We build heavy industrial robot arms and need a servo motor for their main axes, with a holding brake, angle feedback and a long input pinion that reaches into the gearbox.
The same motor is sold as a spare, so it also has to survive storage, freight and a fitter who has never seen it.

1. Volume is 6,000 a year. It is a mid-priced product: uptime counts for more than the last saving.
2. Output is 24 N m rated at 2,000 rpm (5 kW), 75 N m peak and 4,000 rpm at most. Our drive gives 400 V three-phase, 17 A continuous and 60 A peak. No fan; air up to 40 °C.
3. The gearbox has a seat 180 mm square, a bore of 95 H7, 11 mm deep, and four M10 screws on a 205 mm circle at the corners, driven from the motor's side. The motor must come off without prising.
4. The pinion has 18 straight teeth, module 1.25, 20°, profile shift +0.2. The planet wheels' teeth lie 130 to 150 mm ahead of the seat. The shaft passes a 42 mm bore. From 120 mm on, nothing may be wider than the teeth; nothing may reach past 175 mm.
5. Three planet wheels share the tooth force; up to 700 N of side force remains. Bearings last 12,000 hours at 2,000 rpm.
6. Room behind the seat, before the harness is fitted: 240 mm long, 220 mm square about the shaft. Mass 27 kg at most.
7. Without power, the shaft holds twice the rated torque. Release is by 24 V DC.
8. Our measuring board feeds 7 V at 10 kHz and reads sine and cosine. Any motor must run on any arm without setting the drive anew.
9. With the brake released and the drive off, the shaft's torque varies by 0.5 N m at most, peak to peak.
10. The harness has an M20 x 1.5 and an M12 x 1.5 gland and stays in the arm when a motor is changed. Its plugs cannot be swapped.
11. Gear oil stays out. A spare without harness is closed to dust and splashes, and stands a 10 g knock in its box.

**Design reasoning**

**What the gearbox does to the shaft**

The pinion's pitch circle is 18 x 1.25 = 22.5 mm, so 75 N m is 75 / 0.01125 = 6.7 kN at the teeth. Three wheels share it. With a tenth of imbalance one tooth takes 2.45 kN, and 2,450 / (20 x 1.25) x 2.8 gives about 275 MPa at its root. That calls for a case-hardened tooth. Its notch, fatigue and flank pressure are still to be rated to ISO 6336. The section under the teeth is 19.9 mm across with a 5.5 mm bore, and peak torque twists it at 49 MPa.

The 700 N side force acts 139.5 mm ahead of the seat, and it sizes the bearings. I put their middles at 13.5 and 181.5 mm behind the seat, so the front one carries 700 x 321 / 168 = 1,340 N and the rear one 640 N.

**Corners that must stay empty**

The mounting screws sit 102.5 mm from the axis, inside the 180 mm square. A square body would cover them. A round tube of 88 mm radius clears their 16 mm heads by 6.5 mm, but its 6 mm wall has no room for M8 threads. So I keep the 88 mm radius in the corners and add four flats, each with a screw bead on one edge and a plain shoulder on the other. The beads take the M8 screws of both end shields; the shoulders take dowels and cover screws.

This section is constant over 146 mm, which suits an extrusion in 6063-T6. The end shields have pockets, hubs and bosses, so they are gravity die-cast in A356 and turned. At 6,000 a year a permanent mould is reasonable. The flat rear cover and the gland cover are die-cast in A380.

**24 N m in the length allowed**

The stator is 164 mm outside and 98 mm inside, and the stack is 91 mm long. Rated torque then asks 24 / (2π x 0.0487² x 0.091) = 18 kPa of shear in the gap, which is usual for a fanless motor. A distributed winding would have end turns some 30 mm high. Twelve coils, each round one tooth, need 12.5 mm. The difference of 35 mm would take the motor from 218 to 253 mm, past the 240 allowed.

Each coil has 88 turns of 1.0 mm wire, and the four coils of a phase lie in parallel. At 24 N m for 17 A, the induced voltage at 4,000 rpm is 24 / 17 x 419 / 3 = 197 V a phase, or 341 V between lines, which leaves the drive some room.

Eight poles of surface magnets, 4 mm thick, lie under a 0.3 mm glass band, which leaves 0.7 mm of air to the stator. At top speed a 43 g magnet pulls outward with 0.043 x 419² x 0.046 = 350 N, which is about 33 MPa in the band. Twelve slots and eight poles cog 24 times a turn, so I split the rotor into two packs set 7.5° apart, half a period. One sheet does for both: its poles lie 3.75° beside the key tab, and the rear pack is turned over. At 1.56 million stator sheets a year and as many for the rotor, both come from progressive dies.

The stack is shrunk into the housing. An ordinary press fit of 0.1 mm fails, because the aluminium outgrows the steel by that much at 73 °C. I use 0.3 mm, which with tolerances is 0.22 to 0.38. At 110 °C the loosest still has 0.05 mm, or about 1.6 MPa on the stack; with a friction of 0.1 that holds some 600 N m. The price is at the tight end: 0.38 / 164 x 70 GPa = 162 MPa in the housing, and more in its thin corners, which may pass the alloy's yield of about 170 and stretch a little; the grip that is then left is to be tested. The shrink also distorts the spigot seats, so they are finished with the stator in.

**A shaft that passes through its own bearing**

In one piece, shaft and pinion would be 365 mm long, and carburising the teeth would bend seats that must run true. I make two pieces: a rotor shaft in 42CrMo4 and a 137 mm pinion shaft in 16MnCr5, shrunk onto a 24 mm nose with a key and a central screw. The joint is 38 mm across. At 30 mm the keyway, 15.3 mm from the axis, would break through.

The loosest fit, 0.015 mm, presses with 39 MPa. Over 34.8 mm and at a friction of 0.12 that carries 147 N m; I take off a third for the keyway and still exceed 75. The nose is the weakest section in bending: 700 N x 125.5 mm on 24 mm is 65 MPa. Keyway and shrink fit about triple that, to 195, against some 500 for tempered 42CrMo4 in rotating bending.

The pinion shaft goes on first, while the rotor shaft is bare. If the hot socket grips halfway, the press needs up to 34 kN at the tight end of the fit. In a closed motor that would pass through the front bearing, which takes some 6 kN along its axis. So the front bearing, its circlip and the shaft seal have to slide over 38 mm, and the bearing is a 6008 with a 40 mm bore. A fluororubber lip seal runs on the 38 mm land, at 8 m/s at top speed, and an O-ring seals the pilot.

Straight teeth give no thrust, but a 10 g knock on a 7.5 kg rotor is 740 N. The front bearing is therefore held by a screwed retainer. The rear 6205 floats against a wave washer.

**Brake, angle and leads**

With the rear bearing ahead of the brake, the resolver would hang more than 37 mm beyond its support, and a further bearing wall would be needed. I put the brake next to the stator and let the rear bearing pass through its 59 mm bore. One casting then carries brake, bearing and resolver, and the resolver starts 3 mm behind the bearing. The brake is a bought spring type of 55 N m.

The resolver's rotor is keyed. Its stator is turned to read zero while direct current holds the rotor, then clamped, so every motor has the same zero.

Phase, brake and thermistor leads pass the brake and go through two sleeves into a connection room at the rear. Power and signal have separate plugs of different size. The harness enters through a 38 x 23 mm port on one side, under a cover that carries both glands and stays with the harness. A spare gets the same cover with blanking plugs.

**Order of work**

Wind the stator and shrink the housing over it at 150 °C. Build the rotor, pinion first, and balance it. Pass it through the front bearing in the flange; then add circlip and seal from the front, the seal on a thin sleeve. Close the front, then the rear with its brake, turning the shaft until the spline enters. Resolver, plugs and covers follow. In service the brake comes off with the rear housing and no bearing is pulled, but the resolver must be phased again. With the rear housing or the whole motor off, nothing holds the axis, and the arm can fall on the fitter. A yellow label, 80 x 50 mm, therefore warns that the arm must be propped or slung before a screw is loosened. It sits on the housing's flat just ahead of the cable port, where the fitter comes to free the harness.

**Against the brief**

- Volume and price: processes suit 6,000 a year; not costed.
- Torque: estimated at 24.5 N m for 17 A and 78 N m for 60 A. The margin is thin; to be tested. Speed: 341 V induced against 400 V, before the winding's own drop; to be tested.
- No fan at 40 °C: to be tested. The copper alone loses 3 x 17² x 0.16 Ω = 140 W hot, the open brake adds 25 W, and still air removes about 110 W (0.15 m² x 12 W/m²K x 60 K). The gearbox must take the other 55 W and the iron's loss; the buyer is to say whether it can, or the housing needs ribs.
- Seat: met in size, with a 180 mm flange, a 95 mm pilot 10 mm high, and two mounting holes tapped M14 for jacking. The M10 screws in those two need washers, since a 16 mm head has only 1 mm of rim beyond the thread; two are to be taped to the flange there before packing, but are not in the model yet. The jacking screws land on the mouths of the gearbox's own M10 holes, with less than 1 mm of rim; that is to be tested, and if the mouths give, the jacking threads must move beside them.
- Pinion: met. Teeth from 128 to 151 mm, shaft 38 mm, neck 23 mm from 118 mm on, end at 157.6 mm.
- Bearing life: (16.8 / 1.34)³ million turns is about 16,400 hours at a constant 700 N; met for the races. The hot grease is to be tested. The motor must not drive a single wheel.
- Room: met, 218 mm long and 100 mm from the axis at the blanking plugs. Mass: about 23 kg by estimate; to be weighed.
- Holding: the brake is rated at 55 against 48 N m, and 24 V DC releases it. The 48 N m ask a friction of 48 / (2 x 1,600 N x 0.04 m) = 0.38; if the hot lining gives less in the test, the springs must be stronger.
- Feedback and interchange: met by the resolver, made for 7 V at 10 kHz, and its common zero.
- Cogging: about 0.25 N m by estimate; to be tested.
- Harness: the threads fit, and the plugs differ in size. Glands up to 24 and 15 mm over the corners stand 1 mm apart; wider ones would touch, as would hexagons of 24 and 15 mm across flats. The buyer is to give their sizes; the cover may have to grow.
- Sealing and knock: to be tested.

Two gaps are tight. The 2.6 mm coil jumpers have 0.9 mm to the brake plate, and the retainer's screw heads have 0.8 mm to the turning balance ring. Both need a tolerance sum before release. A worn pinion cannot be changed alone.

design.py (build123d, millimetres) builds the pieces and their assembly, and ends with product, the parts list, where each made piece names the folder of its shop programs. Its other words: bodies: what moves as one, the first standing still; joins: how the copies of a body hold; joints: a tree, each at 0 in the pose drawn; cables: drawn only; order: each copy with the way it comes from, and how far; show: about six seconds of the product at work; part_of: the larger machine; in_place: wound, tied or threaded where it sits; yearly: how many are made in a year; spec: the ratings, loads, sizes and flows of such a product; drives: what moves each axis; tolerances: datums, sizes and fits that matter, by piece. Part 1 of 2:

FILE: design.py
"""Main-axis servo motor of a heavy robot arm, with holding brake, resolver and long input pinion.

The pieces are drawn about the motor's axis: z runs from the flange face to the rear, y is up, x is the side of the cable port.
"""

import functools
import math

from build123d import *


# Body section: four flats, each with a screw bead on one edge and a plain shoulder on the other
SIDE = 180
HALF = SIDE / 2
CHANNEL_R = 88
CHANNEL_FILLET = 4
BEAD_R = 7
SHOULDER = 54
SHOULDER_R = 8
BODY_SCREW_AT = (-48, HALF - BEAD_R)
SHOULDER_AT = (SHOULDER - SHOULDER_R, HALF - SHOULDER_R)  # cover screws and dowels
NOTCH_AT = (-40, 75.5)
NOTCH_R = 2.5
QUARTERS = (0, 90, 180, 270)

# Stations along the axis
FLANGE_T = 16
HOUSING_END = 162
LUG_END = 169
REAR_END = 210
LENGTH = 218

# Castings and fits
STOCK = 1.2  # for machining
CAST_R = 1.5
DRAFT = 1
CORE_DRAFT = 2
REAR_DRAFT = 0.7
LEAD_IN = 0.5
SPIGOT_PLAY = 0.03  # the shrink fit distorts the housing, so its two seats are finished with the stator in

# Front flange
FLANGE_FLAT = 49
FLANGE_CORNER = 83
FLANGE_CORNER_R = 16
MOUNT_PCD = 205
MOUNT_HOLE = 11  # for M10 screws, ISO 273
JACK_THREAD = 14  # two opposite holes are tapped to press the motor out; their core of 12 passes the M10 screws
PILOT_D = 95  # spigot of IEC 60072
PILOT_H = 10
PILOT_POSITION = 0.03  # it centres the pinion between the planet wheels
PILOT_GROOVE = (91.1, -8, 3.3)  # floor diameter, start, width
PILOT_RING = (91, 2.5)
RECESS_D = 77
RECESS_Z = -7.5
POCKET_D = 15
POCKET_DEPTH = 9
FLANGE_WALL = 5
FLANGE_HUB_D = 78
FLANGE_RIB = (4, 13)  # width, top
FRONT_SPIGOT_L = 12.5
REAR_SPIGOT_L = 7
SPIGOT_WALL = 4.5
FRONT_SPIGOT_D = 169
REAR_SPIGOT_D = 162
BODY_CORD = 2
BODY_GROOVE = (1.55, 2, 2.8)  # depth, distance from the joint, width
DOWEL = (4, 10)
DOWEL_SUNK = 6
DOWEL_HOLE = (4.3, 5)  # in the shields

# Bearings and seal
SEAL = (38, 62, 7)  # DIN 3760
SEAL_Z = RECESS_Z + 0.5
FRONT_BEARING = (40, 68, 15)  # 6008
FRONT_BEARING_Z = 6
HUB_END = FRONT_BEARING_Z + FRONT_BEARING[2]
NIP = 0.25  # the outer ring stands so far out of its seat, and the retainer clamps it
HUB_FACE = HUB_END - NIP
FRONT_SHOULDER_D = 58
RETAINER = (92, 60, 2)
RETAINER_PCD = 80
RETAINER_BOSS_D = 9
REAR_BEARING = (25, 52, 15)  # 6205, which passes through the brake
REAR_BEARING_Z = 174
WAVE = (51.6, 43.5, 0.6, 2.4)  # outside, inside, sheet, working height
WAVE_Z = REAR_BEARING_Z + REAR_BEARING[2]
CREEP_CORD = 2  # an O-ring keeps the floating ring from creeping, and the wave washer in the seat
CREEP_GROOVE = (55.3, 179, 2.8)  # floor diameter, start, width
SEAT_PLAY = 0.02  # H7, rear housing
SEAT_GRIP = 0.01  # k5, rear journal
FRONT_GRIP = 0.02  # m5 journal and N6 housing; with both rings tight, the bearing has C4 clearance
FRONT_JOURNAL_FIT, FRONT_SEAT_FIT = (0.009, 0.02), (-0.033, -0.014)  # limits of m5 and N6, ISO 286
REAR_JOURNAL_FIT, REAR_SEAT_FIT = (0.002, 0.011), (0, 0.03)  # limits of k5 and H7

# Stator
SHEET_T = 0.35
SHEETS = 260
STACK_Z = 29
STACK_L = SHEETS * SHEET_T
STACK_END = STACK_Z + STACK_L
STATOR_D = 164
STATOR_GRIP = 0.3  # shrink fit: the aluminium outgrows the steel by 0.17 at 110 C, and by 0.3 only at 180 C
STATOR_FIT = (-0.06, 0.06)  # limits of the blanked rim
STACK_NOTCH = 4
STATOR_LEAD_IN = 1
STATOR_BORE = 98
SLOTS = 12
HALF_PITCH = 180 / SLOTS
TOOTH_W = 14.5
SLOT_TOP = 51.5
SLOT_FLOOR = 73
SLOT_R = 1.4
SLOT_MOUTH = 3  # passes the winding needle, which is 2.3 wide
LINER_T = 0.35
LINER_GAP = SLOT_MOUTH + 0.2  # between its lips, which lie under the tooth tips
WEDGE = (10.4, 1)  # width, wall
FORMER_T = 3
FORMER_CROWN = 1.5  # the rounded head on each tooth
FORMER_BORE = 99.4
FORMER_D = 154
FORMER_WALL = 2
LINER_L = STACK_L + 2 * FORMER_T
COIL_SPAN = (52.6, 70.3)  # along the tooth
COIL_GAP = SLOT_MOUTH  # the needle's lane between two coils
COIL_END = 8
FORMER_H = FORMER_T + FORMER_CROWN + COIL_END
COIL_L = STACK_L + 2 * FORMER_H
COIL_TOP = STACK_END + FORMER_H
THERMISTOR = (3, 9, 2.2)
THERMISTOR_R = 66
THERMISTOR_ANGLES = (255, 285, 315)

# Rotor
POLES = 8
CORE_D = 88
CORE_BORE = 48
CORE_GRIP = 0.06
CORE_FIT = (-0.04, 0.04)  # limits of the punched bore
CORE_HOLE = (5, 66)  # diameter, circle
CORE_TAB = (4.9, 2)  # width, height; it keys each sheet to the shaft
CORE_KEYWAY = (5, 2.5)  # width, depth
NUB = (4, 0.8)
MAGNET_T = 4
MAGNET_ARC = 39.5
MAGNET_L = 45
SKEW = 180 / math.lcm(SLOTS, POLES)  # between the two packs: half a period of the cogging
BAND_T = 0.3
BALANCE = (92, 3)

# Pinion shaft
SHAFT_D = 38
SEAM_Z = -14
CONE_Z = (-113, -118)
NECK_D = 23
TEETH_Z = (-151, -128)
RUNOUT_Z = (-125, -122.5, -120)  # the neck dips to the root here, so that the cutter runs out in the clear
MODULE = 1.25
TEETH = 18
SHIFT = 0.2
PRESSURE_ANGLE = 20
BACKLASH = 0.06
TIP_D = MODULE * (TEETH + 2 + 2 * SHIFT)
ROOT_D = TIP_D - 4.5 * MODULE
SOCKET_D = 24
SOCKET_END = -50
RELIEF = (31.5, 6)  # chip room behind the keyway
PINION_HOLLOW = (12, -104)
PINION_KEY = (8, 7, 32, 4, 3.3)  # DIN 6885: width, height, length, depth in shaft and hub
PINION_KEY_Z = -33
PINION_SCREW_L = 110

# Rotor shaft
NOSE_Z = -52
NOSE_GRIP = 0.03  # H6/r6: the fit alone carries the peak torque, and the key secures it
NOSE_FIT = (0.028, 0.041)  # limits of r6
NOSE_R = 1
JOURNAL_Z = 0.3
FRONT_CLIP = (37.5, 1.85, 1.75, 4.4, 6)  # DIN 471: groove diameter and width, ring thickness, back, lug
ABUTMENT = (46, 1.5)
COLLAR_D = 54
COLLAR_END = STACK_Z - BALANCE[1]
BRAKE_HUB_Z = (130, 154)
BRAKE_BORE = 35
BRAKE_GRIP = 0.02
BRAKE_KEY = (10, 8, 22, 5, 3.3)
REAR_CLIP = (33, 1.6, 1.5, 3.9, 5.6)
REAR_ABUTMENT = (31, 160)  # leaves a puller room behind the bearing
TAIL_D = 14
TAIL_THREAD = (8, 1)
TAIL_RELIEF = (6.4, 2)
TAIL_END = 214
CENTRE_HOLES = (7, 3)  # 60 degrees, in nose and tail

# Brake
BRAKE_D = 120
BRAKE_Z = (136, 173)
BRAKE_PLATE, BRAKE_DISC, BRAKE_ARMATURE, BRAKE_GAP = 4, 4, 7, 0.2
BRAKE_INSIDE = 59
BRAKE_HUB_D = 46
SPLINE = (58, 2, 28)  # DIN 5480: diameter, module, teeth
SPLINE_Z = (137, 147)
SPLINE_PLAY = 0.1
BRAKE_DISC_D = 100
BRAKE_COIL = (78, 100, 15)  # leaves 7 of iron behind it
BRAKE_SLEEVE_D = 8
BRAKE_PCD = 110
BRAKE_THREAD_L = 13
BRAKE_OUTLET = (4.5, 154, 147)  # for its leads: diameter, z, angle

# Resolver
RESOLVER_D = 36.83  # frame size 15, 1.450 in
RESOLVER_PLAY = 0.04
RESOLVER_Z = (192, 208)
RESOLVER_GAP_D = 20
RESOLVER_BORE = 9.525  # 3/8 in
RESOLVER_BORE_PLAY = 0.02
RESOLVER_KEY = (2, 2, 8, 1.2, 1)
RESOLVER_FLANGE = (45, 2.5)
CLAMP = (9, 15, 2)  # foot, rim, rim's thickness
CLAMP_BITE = 0.15  # its foot is so much shorter than the resolver's flange
CLAMP_PCD = 55
CLAMP_ANGLES = (60, 180, 300)

# Rear housing
OVAL = (66, 34)
OVAL_Z = 190
OVAL_SEAT = 89
PRY_SLOT = (14, 1.5, -29, 88.5)  # under the cover's edge, beside each notch: length, height, middle, floor
REAR_WALL = 5
FLOOR_Z = HOUSING_END + REAR_WALL
DECK_Z = BRAKE_Z[1] + REAR_WALL
DRUM_D = 129
REAR_HUB_D = 66
REAR_HUB_END = 203
BOSS_D = 10
PAD_Z = DECK_Z + 3
LEAD_HOLE = (10, 142)  # diameter, circle
LEAD_ANGLES = (135, 225)  # power and brake, thermistors
SLEEVE = (9, 9.9, 160, 171)  # bore, outside, from, to
PORT = (38, 23, 4)  # with its corner radius; the harness' plugs pass through it
GLAND_SCREW_Y = 26.5
GLAND_RIB = (73, 198)  # inner face, top
EARTH_AT = (-48, -14)

# Covers, plugs and labels
GASKET_T = 2
GASKET_BAND = 3
REBATE = (3.2, 1.35)  # width and depth of a gasket's bed; the covers close metal to metal
COVER_T = LENGTH - REAR_END
COVER_CROWN = (168, 12)  # diameter of the flat top, slope outside it
COVER_EDGE_R = 1.2
COVER_SEAT = 4.6  # the screws' heads
COVER_WALL = 2.7
COVER_CORE = ((49.5, 74.5), 3.6, 4)  # thins each shoulder from below: place, diameter, depth
GUARD = (24, 1.8, 209)  # keeps the harness off the turning nut: diameter, wall and z at its tip
GLAND_COVER = (OVAL[0] - 1, OVAL[1] - 1, 5)
GLAND_PAD_H = 8
GLANDS = ((20, 8, 26), (12, -12.5, 17))  # for the power cable and the screened signal cable: thread to EN 60423, place, seat
GLAND_PITCH = 1.5
BLANKING_PLUG = (6, 3)  # thread, head
BRACKET_T = 2
BRACKET_FOOT = 27
POWER_BRACKET, SIGNAL_BRACKET = (46, 31.5), (37, 30.5)  # width, height
BRACKET_AT = (-5, 58.5)
BRACKET_HOLES = (-10, -21)
BRACKET_ROWS = 8  # a row of holes on each side of the middle, so that it fits left and right
BRACKET_CORNER_R = 2
WINDOW_ROOM = (4.3, 0.2)  # over the plug's width and height
WINDOW_SILL = 6.5
WINDOW_R = 0.8
POWER_PLUG, SIGNAL_PLUG = (31.5, 21.3, 2, 10.16), (20.3, 20.3, 3, 6.35)  # width, height, rows of three poles, pitch
PLUG_L = (20, 7)  # behind and before the bracket
TERMINAL = (9.5, 1.7, 18.25, 5.5, 8)  # palm and its thickness, end of the tube, its diameter and length
LABEL_T = 0.2
LABEL_R = 1.5
TYPE_LABEL = (54, 26, 3, 32)  # across, along, and its middle
CODE_LABEL = (36, 38, 5, 124)
WARNING_LABEL = (80, 50, 1, 130)  # on the cable port's side, where the fitter frees the harness

# Leads
PHASE_WIRE, JUMPER_WIRE, STAR_WIRE, BRAKE_WIRE, SIGNAL_WIRE, EARTH_WIRE = 3.8, 2.6, 1.6, 1.3, 1, 3.8
PHASE_COILS = (105, 135, 165)
PHASE_PINS = (3, 6, 4)
BUNDLE = {3: (2.25, 45), 6: (2.25, 165), 4: (2.25, 285), 2: (3.7, 345), 5: (3.7, 225), 1: (2.25, 105)}  # where each pin's lead lies in its sleeve: radius, angle
JUMPER_R = (55.5, 58.5, 61.5)
TAP_R, STAR_R = 65.5, 69
RESOLVER_OUTLET = 216
RESOLVER_BOW = (-46, -42)

# Screws: pitch, clearance hole, head diameter, key (ISO 261, 273, 4762)
METRIC = {4: (0.7, 4.5, 7, 3), 5: (0.8, 5.5, 8.5, 4), 6: (1, 6.6, 10, 5), 8: (1.25, 9, 13, 6), 14: (2, 15.5, 21, 12)}
LOCK_WASHER = {5: (8.8, 1.6), 8: (12.7, 2)}  # DIN 7980
SINK_D = 11.3  # for M5, ISO 10642
DRILL_POINT = 140
THREAD_DEPTH = {"body": 21, "retainer": 10, "cover": 11, "gland": 9, "clamp": 8, "pinion": 15}

LOW = (Align.CENTER, Align.CENTER, Align.MIN)


def tan(angle):
    return math.tan(math.radians(angle))


def turned(point, angle):
    c, s = math.cos(math.radians(angle)), math.sin(math.radians(angle))
    return (point[0] * c - point[1] * s, point[0] * s + point[1] * c)


def on_circle(diameter, angles):
    return [turned((diameter / 2, 0), a) for a in angles]


def at_height(points, z):
    return [(x, y, z) for x, y in points]


def corners(sketch, point):
    """The four vertices of a sketch that match this point, a quarter turn apart."""
    return [v for v in sketch.vertices() if any(math.dist((v.X, v.Y), turned(point, a)) < 0.01 for a in QUARTERS)]


def level(part, z):
    """The edges of a part that lie at this height."""
    return part.edges().filter_by(lambda edge: all(abs((edge @ t).Z - z) < 0.01 for t in (0, 0.5, 1)))


def half_section(points, rounded=()):
    """The section of a round feature through points (diameter, z); those listed by number have the castings' radius."""
    with BuildSketch(Plane.XZ) as section:
        Polygon(*[(d / 2, z) for d, z in points], align=None)
        if rounded:
            fillet([section.vertices().sort_by_distance((points[k][0] / 2, points[k][1], 0))[0] for k in rounded], CAST_R)
    return section.sketch


def ring_section(inner, outer, start, end):
    return half_section([(inner, start), (outer, start), (outer, end), (inner, end)])


def drill_depth(d, thread):
    return thread + 3 * METRIC[d][0]


def drilled(d, depth):
    """A blind hole from z = 0 downward, with the drill's point."""
    with BuildPart() as hole:
        revolve(half_section([(0, 0), (d, 0), (d, -depth), (0, -depth - d / 2 / tan(DRILL_POINT / 2))]), Axis.Z)
    return hole.part


def tapped(d, thread):
    """A blind thread from z = 0 downward, drilled three pitches deeper."""
    with BuildPart() as hole:
        add(drilled(d - METRIC[d][0], drill_depth(d, thread)))
        Cylinder(d / 2, thread, align=(Align.CENTER, Align.CENTER, Align.MAX))
    return hole.part


BODY_SCREWS = [turned(BODY_SCREW_AT, a) for a in QUARTERS]
COVER_SCREWS = [turned(SHOULDER_AT, a) for a in QUARTERS]
MOUNT_HOLES = on_circle(MOUNT_PCD, (135, 315))
JACK_HOLES = on_circle(MOUNT_PCD, (45, 225))
RETAINER_SCREWS = on_circle(RETAINER_PCD, QUARTERS)
BRAKE_SCREWS = on_circle(BRAKE_PCD, [a + 45 for a in QUARTERS])
CLAMP_SCREWS = on_circle(CLAMP_PCD, CLAMP_ANGLES)
BRACKET_SCREWS = [(BRACKET_AT[0] + x, side * (BRACKET_AT[1] - BRACKET_ROWS)) for side in (1, -1) for x in BRACKET_HOLES]
LEAD_HOLES = on_circle(LEAD_HOLE[1], LEAD_ANGLES)
PAD_SCREWS = [*BRACKET_SCREWS, EARTH_AT]
TOOTH_ANGLES = [HALF_PITCH * (2 * k + 1) for k in range(SLOTS)]
STACK_NOTCHES = on_circle(STATOR_D, TOOTH_ANGLES[::3])
CORE_HOLES = on_circle(CORE_HOLE[1], [SKEW / 2 + k * 360 / POLES for k in range(POLES)])
SLOT_ANGLES = [2 * HALF_PITCH * k for k in range(SLOTS)]
UPWARD = (180, 0, 0)


# Outlines

def body_outline():
    bead = BODY_SCREW_AT[0] - BEAD_R
    with BuildSketch() as outline:
        Circle(CHANNEL_R)
        with PolarLocations(0, 4):
            Polygon((bead, 0), (SHOULDER, 0), (SHOULDER, HALF), (bead, HALF), align=None)
        fillet(corners(outline, (bead, HALF)), BEAD_R)
        fillet(corners(outline, (SHOULDER, HALF)), SHOULDER_R)
        for x in (bead, SHOULDER):
            fillet(corners(outline, (x, math.sqrt(CHANNEL_R**2 - x**2))), CHANNEL_FILLET)
    return outline.sketch


def notched_outline(inset):
    """The body's outline behind the screw lugs, where the beads are cut away."""
    bead, shoulder, top, floor = BODY_SCREW_AT[0] - BEAD_R + inset, SHOULDER - inset, HALF - inset, CHANNEL_R - inset
    wall, step = NOTCH_AT[0] + inset, NOTCH_AT[1] - inset
    with BuildSketch() as outline:
        Circle(floor)
        with PolarLocations(0, 4):
            Polygon((bead, 0), (shoulder, 0), (shoulder, top), (bead, top), align=None)
        with PolarLocations(0, 4):
            Polygon((-HALF, step), (wall, step), (wall, SIDE), (-HALF, SIDE), align=None, mode=Mode.SUBTRACT)
        fillet(corners(outline, (wall, top)) + corners(outline, (bead, step)), NOTCH_R - inset)
        fillet(corners(outline, (wall, step)), NOTCH_R + inset)
        fillet(corners(outline, (shoulder, top)), SHOULDER_R - inset)
        for x in (bead, shoulder):
            fillet(corners(outline, (x, math.sqrt(floor**2 - x**2))), CHANNEL_FILLET + inset)
    return outline.sketch


def room_outline():
    """The mouth of the connection room"""
    top, floor = HALF - REAR_WALL, CHANNEL_R - REAR_WALL
    wall, step, post = NOTCH_AT[0] + REAR_WALL, NOTCH_AT[1] - REAR_WALL, SHOULDER_AT[0] - REAR_WALL - GASKET_BAND
    with BuildSketch() as outline:
        Circle(floor)
        with PolarLocations(0, 4):
            Polygon((wall, 0), (post, 0), (post, top), (wall, top), align=None)
        with PolarLocations(0, 4):
            Polygon((-SHOULDER, step), (wall, step), (wall, SIDE), (-SHOULDER, SIDE), align=None, mode=Mode.SUBTRACT)
        fillet(outline.vertices(), 4)
    return outline.sketch


def flange_outline():
    corner = (FLANGE_CORNER, FLANGE_CORNER)
    with BuildSketch() as outline:
        Polygon(*[turned(p, a) for a in QUARTERS for p in ((HALF, -FLANGE_FLAT), (HALF, FLANGE_FLAT), corner)], align=None)
        fillet(corners(outline, corner), FLANGE_CORNER_R)
    return outline.sketch


def drafted(outline, start, end, angle):
    """A block whose walls lean in on their way from z = start to z = end."""
    base = Plane((0, 0, start), x_dir=(1, 0, 0), z_dir=(0, 0, end - start))
    with BuildPart() as block:
        extrude(Pos(Z=start) * outline, abs(end - start), dir=base.z_dir)
        draft(block.faces().filter_by(Plane.XY, reverse=True), base, angle)
    return block.part


def post_section(width, floor, top):
    """Half of a cast rib or boss, with draft and a radius at its foot."""
    foot = width + 2 * (top - floor) * tan(CORE_DRAFT)
    return half_section([(0, top), (width, top), (foot, floor), (foot + 3 * CAST_R, floor), (foot + 3 * CAST_R, floor - 1), (0, floor - 1)], [2])


def boss(d, floor, top):
    with BuildPart() as post:
        revolve(post_section(d, floor, top), Axis.Z)
    return post.part


def rib(width, length, floor, top):
    with BuildPart() as wall:
        extrude(post_section(width, floor, top), length / 2, both=True)
        mirror(about=Plane.YZ)
    return wall.part


def spigot_profile(bore, joint, tip):
    """A shield's spigot with its O-ring groove, from the joint face to the tip."""
    d, (depth, start, width), length = bore - SPIGOT_PLAY, BODY_GROOVE, abs(tip - joint)
    steps = [(d, 0), (d, start), (bore - 2 * depth, start), (bore - 2 * depth, start + width), (d, start + width), (d, length - LEAD_IN), (d - 2 * LEAD_IN, length)]
    return [(dia, joint + math.copysign(z, tip - joint)) for dia, z in steps]


# Front flange

FRONT_SEAT_D = FRONT_BEARING[1] - FRONT_GRIP
PILOT_PROFILE = [(PILOT_D, 0), (PILOT_D, PILOT_GROOVE[1] + PILOT_GROOVE[2]), (PILOT_GROOVE[0], PILOT_GROOVE[1] + PILOT_GROOVE[2]), (PILOT_GROOVE[0], PILOT_GROOVE[1]),
                 (PILOT_D, PILOT_GROOVE[1]), (PILOT_D, LEAD_IN - PILOT_H), (PILOT_D - 2 * LEAD_IN, -PILOT_H)]
SEAL_BORE_PROFILE = [(RECESS_D + 2 * LEAD_IN, -PILOT_H), (RECESS_D, LEAD_IN - PILOT_H), (RECESS_D, RECESS_Z), (SEAL[1] + 2 * LEAD_IN, RECESS_Z), (SEAL[1], RECESS_Z + LEAD_IN),
                     (SEAL[1], SEAL_Z + SEAL[2]), (FRONT_SHOULDER_D, SEAL_Z + SEAL[2])]
FRONT_SEAT_PROFILE = [(FRONT_SHOULDER_D, FRONT_BEARING_Z), (FRONT_SEAT_D, FRONT_BEARING_Z), (FRONT_SEAT_D, HUB_FACE - LEAD_IN), (FRONT_SEAT_D + 2 * LEAD_IN, HUB_FACE)]
FRONT_SPIGOT_END = FLANGE_T + FRONT_SPIGOT_L


@functools.cache
def flange_casting():
    top, hub_top, rim = FRONT_SPIGOT_END + STOCK, HUB_FACE + STOCK, FRONT_SPIGOT_D - 2 * SPIGOT_WALL
    lean = lambda height: 2 * height * tan(CORE_DRAFT)
    with BuildPart() as casting:
        add(drafted(flange_outline(), -STOCK, FLANGE_T + STOCK, DRAFT))
        # pilot and spigot
        pilot, spigot = PILOT_D + 2 * STOCK, FRONT_SPIGOT_D + 2 * STOCK
        revolve(half_section([(0, -PILOT_H - STOCK), (pilot, -PILOT_H - STOCK), (pilot + lean(PILOT_H), -STOCK), (pilot + 6, -STOCK), (pilot + 6, 0), (0, 0)], [2]), Axis.Z)
        revolve(half_section([(0, FLANGE_T), (spigot + 6, FLANGE_T), (spigot + 6, FLANGE_T + STOCK), (spigot + lean(FRONT_SPIGOT_L), FLANGE_T + STOCK), (spigot, top), (0, top)], [3]), Axis.Z)
        # room for the coil ends, round the bearing hub
        floor = [(FLANGE_HUB_D + lean(hub_top - FLANGE_WALL), FLANGE_WALL), (rim - lean(top - FLANGE_WALL), FLANGE_WALL)]
        revolve(half_section([*floor, (rim, top), (0, top), (0, hub_top), (FLANGE_HUB_D, hub_top)], [0, 1]), Axis.Z, mode=Mode.SUBTRACT)
        # ribs, and the bosses of the retainer's screws
        with PolarLocations((FLANGE_HUB_D + rim) / 4, 8):
            add(rib(FLANGE_RIB[0], (rim - FLANGE_HUB_D) / 2 + 2, FLANGE_WALL, FLANGE_RIB[1]), rotation=(0, 0, 90))
        with Locations(*RETAINER_SCREWS):
            add(boss(RETAINER_BOSS_D, FLANGE_WALL, hub_top))
        # cored bore
        recess, seal, neck, seat = (d - 2 * STOCK for d in (RECESS_D, SEAL[1], FRONT_SHOULDER_D, FRONT_SEAT_D))
        front = [(recess, -PILOT_H - STOCK), (recess - lean(3), RECESS_Z - STOCK), (seal, RECESS_Z - STOCK), (neck - lean(FRONT_BEARING_Z), -STOCK)]
        rear = [(neck, FRONT_BEARING_Z + STOCK), (seat - lean(FRONT_BEARING[2]), FRONT_BEARING_Z + STOCK), (seat, hub_top)]
        revolve(half_section([(0, -PILOT_H - STOCK), *front, *rear, (0, hub_top)], [2, 6]), Axis.Z, mode=Mode.SUBTRACT)
    return casting.part


def make_front_flange():
    with BuildPart() as flange:
        add(flange_casting())
        # face, pilot and bores
        revolve(half_section([(2 * SIDE, 0), *PILOT_PROFILE, *SEAL_BORE_PROFILE, *FRONT_SEAT_PROFILE, (RETAINER[0] + 4, HUB_FACE), (RETAINER[0] + 4, FRONT_SPIGOT_END),
                              *spigot_profile(FRONT_SPIGOT_D, FLANGE_T, FRONT_SPIGOT_END)[::-1], (2 * SIDE, FLANGE_T), (2 * SIDE, 2 * FLANGE_T), (0, 2 * FLANGE_T), (0, -FLANGE_T), (2 * SIDE, -FLANGE_T)]), Axis.Z, mode=Mode.SUBTRACT)
        for holes, d in ((MOUNT_HOLES, MOUNT_HOLE), (JACK_HOLES, JACK_THREAD), (BODY_SCREWS, METRIC[8][1])):
            with Locations(*holes):
                Cylinder(d / 2, FLANGE_T, align=LOW, mode=Mode.SUBTRACT)
        # pockets for the body screws' heads, open to the edge
        with BuildSketch():
            with PolarLocations(0, 4):
                SlotCenterPoint((BODY_SCREW_AT[0], HALF), BODY_SCREW_AT, POCKET_D)
        extrude(amount=POCKET_DEPTH, mode=Mode.SUBTRACT)
        with Locations(*at_height(RETAINER_SCREWS, HUB_FACE)):
            add(tapped(4, THREAD_DEPTH["retainer"]), mode=Mode.SUBTRACT)
        with Locations((*SHOULDER_AT, FLANGE_T)):
            add(drilled(*DOWEL_HOLE), mode=Mode.SUBTRACT)
    return flange.part


def make_bearing_retainer():
    with BuildPart() as retainer:
        with BuildSketch():
            Circle(RETAINER[0] / 2)
            Circle(RETAINER[1] / 2, mode=Mode.SUBTRACT)
            with Locations(*RETAINER_SCREWS):
                Circle(METRIC[4][1] / 2, mode=Mode.SUBTRACT)
        extrude(amount=RETAINER[2])
    return retainer.part


# Stator housing

HOUSING_BORE = [(FRONT_SPIGOT_D + 2 * LEAD_IN, FLANGE_T), (FRONT_SPIGOT_D, FLANGE_T + 1), (FRONT_SPIGOT_D, STACK_Z), (STATOR_D + 2 * LEAD_IN, STACK_Z), (STATOR_D, STACK_Z + STATOR_LEAD_IN), (STATOR_D, STACK_END),
                (REAR_SPIGOT_D, STACK_END), (REAR_SPIGOT_D, HOUSING_END - 1), (REAR_SPIGOT_D + 2 * LEAD_IN, HOUSING_END)]
DOWEL_SEAT = (DOWEL[0] - 0.02, DOWEL_SUNK + 2)


def make_stator_housing():
    with BuildPart() as housing:
        extrude(Plane.XY.offset(FLANGE_T) * body_outline(), HOUSING_END - FLANGE_T)
        revolve(half_section([(0, FLANGE_T), *HOUSING_BORE, (0, HOUSING_END)]), Axis.Z, mode=Mode.SUBTRACT)
        for z, way in ((FLANGE_T, UPWARD), (HOUSING_END, (0, 0, 0))):
            with Locations(*at_height(BODY_SCREWS, z)):
                add(tapped(8, THREAD_DEPTH["body"]), rotation=way, mode=Mode.SUBTRACT)
            with Locations((*SHOULDER_AT, z)):
                add(drilled(*DOWEL_SEAT), rotation=way, mode=Mode.SUBTRACT)
    return housing.part


# Rear housing and covers

REAR_SEAT_D = REAR_BEARING[1] + SEAT_PLAY
REAR_SPIGOT_END = HOUSING_END - REAR_SPIGOT_L
BRAKE_SEAT_D = BRAKE_D + 0.05
REAR_SEAT_PROFILE = [(REAR_SEAT_D + 2 * LEAD_IN, BRAKE_Z[1]), (REAR_SEAT_D, REAR_BEARING_Z), (REAR_SEAT_D, WAVE_Z + WAVE[3]), (RESOLVER_D + RESOLVER_PLAY, WAVE_Z + WAVE[3]), (RESOLVER_D + RESOLVER_PLAY, REAR_HUB_END)]
BRAKE_SEAT_PROFILE = [(BRAKE_SEAT_D + 2 * LEAD_IN, HOUSING_END), (BRAKE_SEAT_D, HOUSING_END + LEAD_IN), (BRAKE_SEAT_D, BRAKE_Z[1])]
PARTING_Z = HOUSING_END - STOCK
GLAND_FACE = Plane((OVAL_SEAT, 0, OVAL_Z), x_dir=(0, 1, 0), z_dir=(1, 0, 0))
SPARE_FACE = Plane((0, OVAL_SEAT, OVAL_Z), x_dir=(-1, 0, 0), z_dir=(0, 1, 0))
GLAND_SCREWS = [(-GLAND_SCREW_Y, 0), (GLAND_SCREW_Y, 0)]


def rear_inset(z):
    return (z - PARTING_Z) * tan(REAR_DRAFT)


def oval_seat(face):
    with BuildPart() as seat:
        with BuildSketch(face):
            SlotOverall(*OVAL)
        extrude(amount=3, taper=-10)
    return seat.part


def cable_port():
    with BuildPart() as port:
        with BuildSketch(GLAND_FACE):
            RectangleRounded(*PORT)
        extrude(amount=-REAR_WALL - 1.5, taper=2 * CORE_DRAFT)
    return port.part


@functools.cache
def rear_casting():
    top, tip, rim = REAR_END + STOCK, REAR_SPIGOT_END - STOCK, REAR_SPIGOT_D - 2 * SPIGOT_WALL
    under, hub_top = BRAKE_Z[1] - STOCK, REAR_HUB_END + STOCK
    lean = lambda height: 2 * height * tan(CORE_DRAFT)
    with BuildPart() as casting:
        add(drafted(body_outline(), PARTING_Z, LUG_END, REAR_DRAFT))
        add(drafted(notched_outline(rear_inset(LUG_END)), LUG_END, top, REAR_DRAFT))
        add(drafted(room_outline(), top, FLOOR_Z, DRAFT), mode=Mode.SUBTRACT)
        fillet(level(casting, FLOOR_Z), CAST_R)
        # drum over the brake, and bearing hub
        add(boss(DRUM_D, FLOOR_Z, DECK_Z))
        fillet(level(casting, DECK_Z), CAST_R)
        add(boss(REAR_HUB_D, DECK_Z, hub_top))
        spigot, cup = REAR_SPIGOT_D + 2 * STOCK, BRAKE_SEAT_D - 2 * STOCK
        revolve(half_section([(rim - 5, FLOOR_Z - 1), (rim - 5, PARTING_Z), (rim - lean(REAR_SPIGOT_L), PARTING_Z), (rim, tip), (spigot, tip), (spigot + lean(REAR_SPIGOT_L), PARTING_Z), (spigot + 5, PARTING_Z), (spigot + 5, FLOOR_Z - 1)], [2, 5]), Axis.Z)
        revolve(half_section([(0, PARTING_Z), (cup, PARTING_Z), (cup - lean(under - PARTING_Z), under), (0, under)], [2]), Axis.Z, mode=Mode.SUBTRACT)
        # bosses for plug brackets and earth screw; ribs for the gland cover's screws
        with Locations(*at_height(PAD_SCREWS, DECK_Z - 1)):
            Cone((BOSS_D + lean(PAD_Z - DECK_Z + 1)) / 2, BOSS_D / 2, PAD_Z - DECK_Z + 1, align=LOW)
        with BuildSketch(Plane.XY.offset(GLAND_RIB[1])):
            for y, width in ((-GLAND_SCREW_Y, BOSS_D), (GLAND_SCREW_Y, 1.5 * BOSS_D)):
                with Locations((GLAND_RIB[0], y - BOSS_D / 2)):
                    RectangleRounded(HALF - 2 - GLAND_RIB[0], width, 2, align=(Align.MIN, Align.MIN))
        extrude(amount=FLOOR_Z - GLAND_RIB[1] - 1, taper=-DRAFT)
        # cored bore
        seat, neck = REAR_SEAT_D - 2 * STOCK, RESOLVER_D - 2 * STOCK
        shoulder = WAVE_Z + WAVE[3] - STOCK
        revolve(half_section([(0, under), (seat, under), (seat - lean(shoulder - under), shoulder), (neck, shoulder), (neck - lean(hub_top - shoulder), hub_top), (0, hub_top)], [2]), Axis.Z, mode=Mode.SUBTRACT)
        # slots to prise the cover off
        length, height, middle, floor = PRY_SLOT
        with BuildSketch(Plane.XY.offset(REAR_END - height)):
            with PolarLocations(0, 4):
                with Locations((middle, floor)):
                    RectangleRounded(length, REAR_WALL, 1, align=(Align.CENTER, Align.MIN))
        extrude(amount=height + STOCK, taper=-CORE_DRAFT, mode=Mode.SUBTRACT)
        # the gland's seat and port; the same seat lies on top, unopened
        add([oval_seat(GLAND_FACE), oval_seat(SPARE_FACE), cable_port()], mode=Mode.SUBTRACT)
    return casting.part


def make_rear_housing():
    with BuildPart() as housing:
        add(rear_casting())
        # joint face, spigot, and the seats of brake, bearing and resolver
        spigot = spigot_profile(REAR_SPIGOT_D, HOUSING_END, REAR_SPIGOT_END)
        revolve(half_section([(2 * SIDE, HOUSING_END), *spigot, (DRUM_D, REAR_SPIGOT_END), (DRUM_D, REAR_SPIGOT_END - 2), (2 * SIDE, REAR_SPIGOT_END - 2)]), Axis.Z, mode=Mode.SUBTRACT)
        revolve(half_section([(0, PARTING_Z), (BRAKE_SEAT_PROFILE[0][0], PARTING_Z), *BRAKE_SEAT_PROFILE, *REAR_SEAT_PROFILE, (BRAKE_D, REAR_HUB_END), (BRAKE_D, REAR_END),
                              (2 * SIDE, REAR_END), (2 * SIDE, LENGTH), (0, LENGTH)]), Axis.Z, mode=Mode.SUBTRACT)
        floor, start, width = CREEP_GROOVE
        revolve(ring_section(REAR_BEARING[0], floor, start, start + width), Axis.Z, mode=Mode.SUBTRACT)
        for holes, d, low, high in ((BODY_SCREWS, METRIC[8][1], HOUSING_END, LUG_END), (BRAKE_SCREWS, METRIC[6][1], BRAKE_Z[1], DECK_Z), (BRACKET_SCREWS, 4, BRAKE_Z[1], PAD_Z), ([EARTH_AT], 5, BRAKE_Z[1], PAD_Z),
                                    (LEAD_HOLES, LEAD_HOLE[0], REAR_SPIGOT_END, DECK_Z)):
            with Locations(*at_height(holes, low)):
                Cylinder(d / 2, high - low, align=LOW, mode=Mode.SUBTRACT)
        with Locations(*at_height(CLAMP_SCREWS, REAR_HUB_END)):
            add(tapped(4, THREAD_DEPTH["clamp"]), mode=Mode.SUBTRACT)
        with Locations(*at_height(COVER_SCREWS, REAR_END)):
            add(tapped(5, THREAD_DEPTH["cover"]), mode=Mode.SUBTRACT)
        with Locations(*[GLAND_FACE * Pos(*p) for p in GLAND_SCREWS]):
            add(tapped(5, THREAD_DEPTH["gland"]), mode=Mode.SUBTRACT)
        with Locations((*SHOULDER_AT, HOUSING_END)):
            add(drilled(*DOWEL_HOLE), rotation=UPWARD, mode=Mode.SUBTRACT)
    return housing.part


def crown(top, inset=0):
    """What lies under the cover's flat top and its sloping border."""
    flat, slope = COVER_CROWN[0] - 2 * inset, COVER_CROWN[1]
    with BuildPart() as body:
        revolve(half_section([(0, 0), (flat + 2 * top / tan(slope), 0), (flat, top), (0, top)]), Axis.Z)
    return body.part


def round_room(width):
    """The mouth of the connection room with a border of this width"""
    return offset(room_outline(), width, mode=Mode.PRIVATE)


def cover_pocket():
    """The hollow in the cover and the gasket's bed"""
    with BuildPart() as pocket:
        add(drafted(room_outline(), 0, COVER_T, 2 * CORE_DRAFT))
        add(crown(COVER_T - COVER_WALL, REAR_WALL), mode=Mode.INTERSECT)
        walls = pocket.faces().filter_by(lambda face: abs(face.normal_at().Z) < 0.5)
        fillet([face.edges().sort_by(Axis.Z)[-1] for face in walls], 0.8)
        extrude(round_room(REBATE[0]), REBATE[1])
        place, d, depth = COVER_CORE
        with Locations(*[turned(place, a) for a in QUARTERS]):
            Cone(d / 2, d / 2 - depth * tan(3 * CORE_DRAFT), depth, align=LOW)
    return pocket.part


def guard_ring():
    """Stands round the resolver's nut"""
    (d, wall, tip), ceiling = GUARD, COVER_T - COVER_WALL
    root = wall + 2 * (ceiling - tip + REAR_END) * tan(CORE_DRAFT)
    inside = [(d - wall, tip - REAR_END), (d - root, ceiling), (d - root - 4 * CAST_R, ceiling), (d - root - 4 * CAST_R, ceiling + 1)]
    with BuildPart() as ring:
        revolve(half_section([*inside, *[(2 * d - dia, z) for dia, z in inside[::-1]]], [1, 6]), Axis.Z)
    return ring.part


def screw_sink():
    """A cast hole for a countersunk M5 screw"""
    hole = METRIC[5][1]
    with BuildPart() as sink:
        revolve(half_section([(0, 0), (hole, 0), (hole, COVER_SEAT - (SINK_D - hole) / 2), (SINK_D, COVER_SEAT), (SINK_D + 1, COVER_T), (0, COVER_T)]), Axis.Z)
    return sink.part


def make_rear_cover():
    with BuildPart() as cover:
        add(drafted(notched_outline(rear_inset(REAR_END)), 0, COVER_T, CORE_DRAFT))
        add(crown(COVER_T), mode=Mode.INTERSECT)
        border = cover.faces().filter_by(GeomType.CONE).sort_by(SortBy.AREA)[-1]
        fillet(border.edges().sort_by(SortBy.LENGTH)[:-1], COVER_EDGE_R)
        add(cover_pocket(), mode=Mode.SUBTRACT)
        add(guard_ring())
        with Locations(*COVER_SCREWS):
            add(screw_sink(), mode=Mode.SUBTRACT)
    return cover.part


def make_cover_gasket():
    with BuildPart() as gasket:
        extrude(round_room(GASKET_BAND), GASKET_T)
        extrude(room_outline(), GASKET_T, mode=Mode.SUBTRACT)
    return gasket.part


def round_port(width):
    """The cable port with a border of this width"""
    with BuildSketch() as outline:
        RectangleRounded(PORT[0] + 2 * width, PORT[1] + 2 * width, PORT[2] + width)
    return outline.sketch


def gland_rebate():
    with BuildPart() as rebate:
        extrude(round_port(REBATE[0]), REBATE[1], taper=2 * CORE_DRAFT)
    return rebate.part


def gland_cover_blank():
    """The cover before its threads are drilled"""
    with BuildPart() as blank:
        with BuildSketch():
            SlotOverall(*GLAND_COVER[:2])
        extrude(amount=GLAND_COVER[2], taper=2 * CORE_DRAFT)
        fillet(blank.edges().group_by(Axis.Z)[-1], 1)
        # one pad for both glands
        (_, x1, d1), (_, x2, d2) = GLANDS
        slant = math.degrees(math.acos((d2 - d1) / 2 / (x1 - x2)))
        with BuildSketch(Plane.XY.offset(GLAND_PAD_H)):
            for _, x, seat in GLANDS:
                with Locations((x, 0)):
                    Circle(seat / 2)
            Polygon(*[Vector(x, 0) + turned((d / 2, 0), a) for x, d, a in ((x1, d1, -slant), (x1, d1, slant), (x2, d2, slant), (x2, d2, -slant))], align=None)
        extrude(amount=GLAND_COVER[2] - GLAND_PAD_H, taper=-2 * CORE_DRAFT)
        fillet(level(blank, GLAND_COVER[2]).filter_by(lambda edge: edge.distance_to(blank.faces().sort_by(Axis.Z)[-1]) < GLAND_PAD_H - GLAND_COVER[2] + 0.1), 0.6)
        with Locations(*GLAND_SCREWS):
            Cone(METRIC[5][1] / 2, METRIC[5][1] / 2 + 0.3, GLAND_COVER[2], align=LOW, mode=Mode.SUBTRACT)
        add(gland_rebate(), mode=Mode.SUBTRACT)
    return blank.part


def make_gland_cover():
    """Stays on the arm's harness when a motor is changed: the cables are led through its glands once, before their plugs are fitted"""
    with BuildPart() as cover:
        add(gland_cover_blank())
        for thread, x, _ in GLANDS:
            with Locations((x, 0)):
                Hole(thread / 2)
    return cover.part


def make_gland_gasket():
    with BuildPart() as gasket:
        extrude(round_port(GASKET_BAND), GASKET_T)
        extrude(round_port(0), GASKET_T, mode=Mode.SUBTRACT)
    return gasket.part


def window(plug):
    """Width and height of a plug's cut-out, and its middle above the bracket's foot."""
    width, height = plug[0] + WINDOW_ROOM[0], plug[1] + WINDOW_ROOM[1]
    return width, height, WINDOW_SILL + height / 2


def angle_bracket(size, plug):
    (width, height), foot, opening = size, BRACKET_FOOT, window(plug)
    with BuildPart() as bracket:
        with BuildSketch(Plane.XZ) as side:
            Polygon((-foot, 0), (0, 0), (0, height), (-BRACKET_T, height), (-BRACKET_T, BRACKET_T), (-foot, BRACKET_T), align=None)
            fillet(side.vertices().sort_by_distance((0, 0, 0))[0], 2 * BRACKET_T)
            fillet(side.vertices().sort_by_distance((-BRACKET_T, BRACKET_T, 0))[0], BRACKET_T)
        extrude(amount=width / 2, both=True)
        fillet(bracket.edges().filter_by(Axis.X).group_by(Axis.Z)[-1] + bracket.edges().filter_by(Axis.Z).group_by(Axis.X)[0], BRACKET_CORNER_R)
        with Locations(*[(x, side * BRACKET_ROWS) for x in BRACKET_HOLES for side in (1, -1)]):
            Hole(METRIC[4][1] / 2)
        with BuildSketch(Plane.YZ):
            with Locations((0, opening[2])):
                RectangleRounded(*opening[:2], WINDOW_R)
        extrude(amount=-BRACKET_T, mode=Mode.SUBTRACT)
    return bracket.part


def make_power_bracket():
    return angle_bracket(POWER_BRACKET, POWER_PLUG)


def make_plug_bracket():
    return angle_bracket(SIGNAL_BRACKET, SIGNAL_PLUG)


def label(size):
    with BuildPart() as sticker:
        with BuildSketch():
            RectangleRounded(*size[:2], LABEL_R)
        extrude(amount=LABEL_T)
    return sticker.part


def make_type_label():
    return label(TYPE_LABEL)


def make_code_label():
    return label(CODE_LABEL)


def make_warning_label():
    return label(WARNING_LABEL)


# Stator

def slot_half_width(distance, inset=0.0):
    return distance * tan(HALF_PITCH) - (TOOTH_W / 2 + inset) / math.cos(math.radians(HALF_PITCH))


def slot_outline(inset=0.0):
    """A slot on the x axis, between two teeth with parallel flanks."""
    top, floor = SLOT_TOP + inset, SLOT_FLOOR - inset
    with BuildSketch() as slot:
        Polygon((top, -slot_half_width(top, inset)), (floor, -slot_half_width(floor, inset)), (floor, slot_half_width(floor, inset)), (top, slot_half_width(top, inset)), align=None)
        fillet(slot.vertices(), SLOT_R - inset)
    return slot.sketch


def slotted_ring(outside, bore):
    with BuildSketch() as ring:
        Circle(outside / 2)
        Circle(bore / 2, mode=Mode.SUBTRACT)
        with PolarLocations(0, SLOTS):
            add(slot_outline(), mode=Mode.SUBTRACT)
        with PolarLocations(SLOT_TOP, SLOTS):
            Rectangle(2 * SLOT_MOUTH + 2, SLOT_MOUTH, mode=Mode.SUBTRACT)
    return ring.sketch


def make_stator_lamination():
    with BuildPart() as sheet:
        extrude(slotted_ring(STATOR_D + STATOR_GRIP, STATOR_BORE), SHEET_T)
        with Locations(*STACK_NOTCHES):
            Hole(STACK_NOTCH / 2)  # aligns the sheets, and clocks the stack in the fixture that lowers it into the housing
    return sheet.part


def former_hollows():
    """Two in each tooth's head, with a rib between them."""
    width = (TOOTH_W - 3 * FORMER_WALL) / 2
    with BuildPart() as hollows:
        with BuildSketch():
            with PolarLocations(sum(COIL_SPAN) / 2, SLOTS, HALF_PITCH):
                with GridLocations(0, width + FORMER_WALL, 1, 2):
                    RectangleRounded(COIL_SPAN[1] - COIL_SPAN[0], width, 1)
        extrude(amount=FORMER_T + FORMER_CROWN - FORMER_WALL, taper=DRAFT)
    return hollows.part


def make_coil_former():
    with BuildPart() as former:
        extrude(slotted_ring(FORMER_D, FORMER_BORE), FORMER_T)
        lean = 2 * (FORMER_H - FORMER_T) * tan(DRAFT)
        inner = FORMER_D - 2 * FORMER_WALL
        revolve(half_section([(inner, FORMER_T), (FORMER_D, FORMER_T), (FORMER_D - lean, FORMER_H), (inner + lean, FORMER_H)]), Axis.Z)
        fillet(level(former, FORMER_T).sort_by(SortBy.LENGTH)[-2], 0.8)
        # on each tooth a rounded head for the wire to run over, and a lip at which the turns begin
        with BuildPart(mode=Mode.PRIVATE) as head:
            with BuildSketch(Plane.YZ.offset(COIL_SPAN[0] - 1)) as section:
                Rectangle(TOOTH_W, FORMER_T + FORMER_CROWN, align=(Align.CENTER, Align.MIN))
                fillet(section.vertices().group_by(Axis.Y)[-1], FORMER_CROWN)
            extrude(amount=COIL_SPAN[1] - COIL_SPAN[0] + 2)
            with BuildSketch(Plane.XY.offset(FORMER_T)):
                with Locations((COIL_SPAN[0], 0)):
                    RectangleRounded(FORMER_WALL, TOOTH_W - 0.5, 0.5, align=(Align.MAX, Align.CENTER))
            extrude(amount=FORMER_H - FORMER_T, taper=DRAFT)
        with PolarLocations(0, SLOTS, HALF_PITCH):
            add(head.part)
        add(former_hollows(), mode=Mode.SUBTRACT)
    return former.part


def liner_outline():
    with BuildSketch() as outline:
        add(slot_outline())
        add(slot_outline(LINER_T), mode=Mode.SUBTRACT)
        with Locations((SLOT_TOP, 0)):
            Rectangle(SLOT_MOUTH, LINER_GAP, mode=Mode.SUBTRACT)
    return outline.sketch


def make_slot_liner():
    """Lines the whole slot, the undersides of the tooth tips too."""
    with BuildPart() as liner:
        extrude(liner_outline(), LINER_L)
    return liner.part


def wedge_outline():
    (width, wall), top = WEDGE, SLOT_TOP + LINER_T
    with BuildSketch() as outline:
        with Locations((top, 0)):
            Rectangle(wall, width, align=(Align.MIN, Align.CENTER))
            Rectangle(SLOT_FLOOR - LINER_T - 0.1 - top, wall, align=(Align.MIN, Align.CENTER))
        fillet(outline.vertices(), 0.4 * wall)
    return outline.sketch


def make_slot_wedge():
    """Wedge and phase separator in one: the T's head shuts the mouth over the liner's lips, and its web parts the two coils, end turns and all."""
    with BuildPart() as wedge:
        extrude(wedge_outline(), COIL_L)
    return wedge.part

def make_coil():
    """88 turns of one wire, needle-wound round a tooth that lies on the x axis; it thickens outward as the slot widens."""
    with BuildPart() as coil:
        for u in COIL_SPAN:
            reach = u * tan(HALF_PITCH) - COIL_GAP / 2 / math.cos(math.radians(HALF_PITCH))
            with BuildSketch(Plane.YZ.offset(u)):
                RectangleRounded(2 * reach, COIL_L, reach - TOOTH_W / 2 + 1)
        loft(ruled=True)
        with BuildSketch(Plane.YZ):
            RectangleRounded(TOOTH_W + 2 * LINER_T, LINER_L + 2 * FORMER_CROWN, FORMER_CROWN)
        extrude(amount=HALF, mode=Mode.SUBTRACT)
    return coil.part


def make_thermistor():
    with BuildPart() as thermistor:
        Box(*THERMISTOR, align=LOW)
        fillet(thermistor.edges().filter_by(Axis.Y).group_by(Axis.Z)[-1], 1)
    return thermistor.part


# Rotor

FRONT_JOURNAL_D = FRONT_BEARING[0] + FRONT_GRIP
REAR_JOURNAL_D = REAR_BEARING[0] + SEAT_GRIP
CORE_SEAT_D = CORE_BORE + CORE_GRIP
NOSE_D = SOCKET_D + NOSE_GRIP
BRAKE_SEAT = BRAKE_BORE + BRAKE_GRIP
RESOLVER_SEAT = RESOLVER_BORE - RESOLVER_BORE_PLAY
BRAKE_KEY_Z = sum(BRAKE_HUB_Z) / 2
FRONT_GROOVE_Z = FRONT_BEARING_Z - FRONT_CLIP[1]
RELIEF_Z = RESOLVER_Z[1] - TAIL_RELIEF[1]
RESOLVER_KEY_Z = (RESOLVER_Z[0] + RELIEF_Z) / 2
CORE_KEYWAY_Z = (STACK_Z - CORE_KEYWAY[0] / 2, BRAKE_HUB_Z[0] + CORE_KEYWAY[0] / 2)  # open to the rear


def step_up(start, d, z, way, edge=LEAD_IN):
    """A shoulder from one diameter up to the next, with its lead-in."""
    return [(start, z), (d - 2 * edge, z), (d, z + way * edge)]


SHAFT_FRONT = [(NOSE_D - 2, NOSE_Z), (NOSE_D, NOSE_Z + 1), *step_up(NOSE_D, SHAFT_D, SEAM_Z, 1), (SHAFT_D, JOURNAL_Z), (FRONT_JOURNAL_D, JOURNAL_Z + 1.5),
               (FRONT_JOURNAL_D, HUB_END), (ABUTMENT[0], HUB_END), *step_up(ABUTMENT[0], COLLAR_D, HUB_END + ABUTMENT[1], 1)]
SHAFT_REAR = [(TAIL_THREAD[0] - 1.6, TAIL_END), (TAIL_THREAD[0], TAIL_END - 0.8), *step_up(TAIL_THREAD[0], RESOLVER_SEAT, RELIEF_Z, -1, 0.3), *step_up(RESOLVER_SEAT, TAIL_D, RESOLVER_Z[0], -1),
              *step_up(TAIL_D, REAR_JOURNAL_D, WAVE_Z + 1, -1), *step_up(REAR_JOURNAL_D, REAR_ABUTMENT[0], REAR_BEARING_Z, -1, 0.3), *step_up(REAR_ABUTMENT[0], BRAKE_SEAT, REAR_ABUTMENT[1], -1),
              *step_up(BRAKE_SEAT, CORE_SEAT_D, BRAKE_HUB_Z[0], -1, 1), (CORE_SEAT_D, COLLAR_END), (COLLAR_D, COLLAR_END)]
SHAFT_GROOVES = [(FRONT_CLIP[0], FRONT_GROOVE_Z, FRONT_CLIP[1]), (REAR_CLIP[0], BRAKE_HUB_Z[1], REAR_CLIP[1]), (TAIL_RELIEF[0], RELIEF_Z, TAIL_RELIEF[1])]
KEYWAYS = [(PINION_KEY, SOCKET_D, PINION_KEY_Z), (BRAKE_KEY, BRAKE_BORE, BRAKE_KEY_Z), (RESOLVER_KEY, RESOLVER_BORE, RESOLVER_KEY_Z),
           ((CORE_KEYWAY[0], CORE_KEYWAY[0], CORE_KEYWAY_Z[1] - CORE_KEYWAY_Z[0], CORE_KEYWAY[1], 0), CORE_BORE, sum(CORE_KEYWAY_Z) / 2)]


def key_plane(key, d, z):
    """The floor of a shaft's keyway."""
    return Plane((d / 2 - key[3], 0, z), x_dir=(0, 0, 1), z_dir=(1, 0, 0))


def make_rotor_shaft():
    with BuildPart() as shaft:
        revolve(half_section([(0, NOSE_Z), *SHAFT_FRONT, *SHAFT_REAR[::-1], (0, TAIL_END)]), Axis.Z)
        fillet(level(shaft, SEAM_Z).sort_by(SortBy.LENGTH)[0], NOSE_R)
        for d, z, way in zip(CENTRE_HOLES, (NOSE_Z, TAIL_END), (1, -1)):
            revolve(half_section([(0, z), (d, z), (0, z + way * d / 2 / tan(30))]), Axis.Z, mode=Mode.SUBTRACT)
        for d, z, width in SHAFT_GROOVES:
            revolve(ring_section(d, COLLAR_D, z, z + width), Axis.Z, mode=Mode.SUBTRACT)
        for key, d, z in KEYWAYS:
            with BuildSketch(key_plane(key, d, z)):
                SlotOverall(key[2], key[0])
            extrude(amount=key[1], mode=Mode.SUBTRACT)
        with Locations((0, 0, NOSE_Z)):
            add(tapped(5, THREAD_DEPTH["pinion"]), rotation=UPWARD, mode=Mode.SUBTRACT)
    return shaft.part


def make_rotor_lamination():
    """The poles lie half the skew beside the tab, so that a pack that is turned over stands skewed on the same keyway."""
    with BuildPart() as sheet:
        with BuildSketch():
            Circle(CORE_D / 2)
            Circle(CORE_BORE / 2, mode=Mode.SUBTRACT)
            with Locations((CORE_BORE / 2, 0)):
                RectangleRounded(2 * CORE_TAB[1], CORE_TAB[0], 0.3)
            with PolarLocations(CORE_D / 2, POLES, SKEW / 2 + 180 / POLES):
                RectangleRounded(2 * NUB[1], NUB[0], 0.3)  # nubs that space the magnets
            with Locations(*CORE_HOLES):
                Circle(CORE_HOLE[0] / 2, mode=Mode.SUBTRACT)  # for the stacking pins
        extrude(amount=SHEET_T)
    return sheet.part


def make_magnet():
    with BuildPart() as magnet:
        revolve(Rot(Z=-MAGNET_ARC / 2) * ring_section(CORE_D, CORE_D + 2 * MAGNET_T, 0, MAGNET_L), Axis.Z, MAGNET_ARC)
    return magnet.part


def make_magnet_band():
    with BuildPart() as band:
        revolve(ring_section(CORE_D + 2 * MAGNET_T, CORE_D + 2 * (MAGNET_T + BAND_T), 0, STACK_L), Axis.Z)
    return band.part


def make_balance_ring():
    with BuildPart() as ring:
        revolve(ring_section(CORE_BORE, BALANCE[0], 0, BALANCE[1]), Axis.Z)
    return ring.part


# Pinion shaft

PINION_PROFILE = [(TIP_D - 1, TEETH_Z[0]), (TIP_D, TEETH_Z[0] + 0.5), (TIP_D, TEETH_Z[1]), *zip((ROOT_D, ROOT_D, NECK_D), RUNOUT_Z), (NECK_D, CONE_Z[1]), (SHAFT_D, CONE_Z[0]), (SHAFT_D, SEAM_Z - LEAD_IN), (SHAFT_D - 2 * LEAD_IN, SEAM_Z)]
SOCKET_FLOOR = SOCKET_END - RELIEF[1]
SOCKET_MOUTH = NOSE_R + 0.2  # clears the nose's fillet


def tooth_gap():
    """The space between two involute teeth, on the x axis."""
    pitch_r, alpha = MODULE * TEETH / 2, math.radians(PRESSURE_ANGLE)
    base_r, involute = pitch_r * math.cos(alpha), lambda a: math.tan(a) - a
    half_gap = (MODULE * (math.pi / 2 - 2 * SHIFT * math.tan(alpha)) + BACKLASH) / (2 * pitch_r)
    flank = lambda r: turned((r, 0), math.degrees(half_gap - involute(alpha) + involute(math.acos(min(base_r / r, 1)))))
    out = TIP_D / 2 + 0.2
    root, foot, middle, tip = (flank(r) for r in (ROOT_D / 2, base_r, (base_r + out) / 2, out))
    other = lambda p: (p[0], -p[1])
    with BuildSketch() as gap:
        with BuildLine():
            Polyline(other(foot), other(root), root, foot)
            ThreePointArc(foot, middle, tip)
            Line(tip, other(tip))
            ThreePointArc(other(tip), other(middle), other(foot))
        make_face()
    return gap.sketch


def make_pinion_shaft():
    hollow, end = PINION_HOLLOW
    with BuildPart() as pinion:
        revolve(half_section([(METRIC[5][1], TEETH_Z[0]), *PINION_PROFILE, (SOCKET_D + 2 * SOCKET_MOUTH, SEAM_Z), (SOCKET_D, SEAM_Z - SOCKET_MOUTH), (SOCKET_D, SOCKET_END), (RELIEF[0], SOCKET_END), (RELIEF[0], SOCKET_FLOOR),
                              (hollow, SOCKET_FLOOR), (hollow, end), (METRIC[5][1], end - (hollow - METRIC[5][1]) / 2 / tan(DRILL_POINT / 2))]), Axis.Z)
        with Locations((0, 0, SOCKET_END)):
            Box(SOCKET_D / 2 + PINION_KEY[4], PINION_KEY[0], SEAM_Z - SOCKET_END, align=(Align.MIN, Align.CENTER, Align.MIN), mode=Mode.SUBTRACT)
        with BuildSketch(Plane.XY.offset(TEETH_Z[0])):
            with PolarLocations(0, TEETH, 180 / TEETH):
                add(tooth_gap())
        extrude(amount=RUNOUT_Z[0] - TEETH_Z[0], mode=Mode.SUBTRACT)
    return pinion.part


# Bought parts

def cap_screw(d, length):
    _, _, head, key = METRIC[d]
    with BuildPart() as screw:
        revolve(half_section([(0, -length), (d - 1, -length), (d, 0.5 - length), (d, 0), (head, 0), (head, 0.9 * d), (head - 0.2 * d, d), (0, d)]), Axis.Z)
        with BuildSketch(Plane.XY.offset(d)):
            RegularPolygon(key / 2, 6, major_radius=False)
        extrude(amount=-0.55 * d, mode=Mode.SUBTRACT)
    return screw.part


def make_body_screw():
    return cap_screw(8, 25)


def make_pinion_screw():
    return cap_screw(5, PINION_SCREW_L)


def make_brake_screw():
    return cap_screw(6, 16)


def make_gland_screw():
    return cap_screw(5, 12)


def make_clamp_screw():
    return cap_screw(4, 10)


def make_bracket_screw():
    return cap_screw(4, 8)


def make_earth_screw():
    return cap_screw(5, 10)


def make_retainer_screw():
    with BuildPart() as screw:
        with BuildSketch(Plane.XZ):
            with BuildLine():
                Polyline((1.6, 2.2), (0, 2.2), (0, -10), (1.5, -10), (2, -9.5), (2, 0), (3.8, 0), (3.8, 0.4))
                RadiusArc((3.8, 0.4), (1.6, 2.2), -4.4)
            make_face()
        revolve(axis=Axis.Z)
        with BuildSketch(Plane.XY.offset(2.2)):
            RegularPolygon(1.25, 6, major_radius=False)
        extrude(amount=-1.4, mode=Mode.SUBTRACT)
    return screw.part


def make_cover_screw():
    with BuildPart() as screw:
        revolve(half_section([(0, -14), (4, -14), (5, -13.5), (5, -3.1), (11.2, 0), (0, 0)]), Axis.Z)
        with BuildSketch():
            RegularPolygon(1.5, 6, major_radius=False)
        extrude(amount=-2.2, mode=Mode.SUBTRACT)
    return screw.part


def lock_washer(d):
    outside, thickness = LOCK_WASHER[d]
    with BuildPart() as washer:
        revolve(ring_section(d + 0.1, outside, 0, thickness), Axis.Z)
        with Locations(Location((outside / 2, 0, thickness / 2), (30, 0, 0))):
            Box(outside / 2 + 1, 0.3, 4 * thickness, mode=Mode.SUBTRACT)
    return washer.part


def make_body_washer():
    return lock_washer(8)


def make_pinion_washer():
    return lock_washer(5)


def make_earth_washer():
    return lock_washer(5)
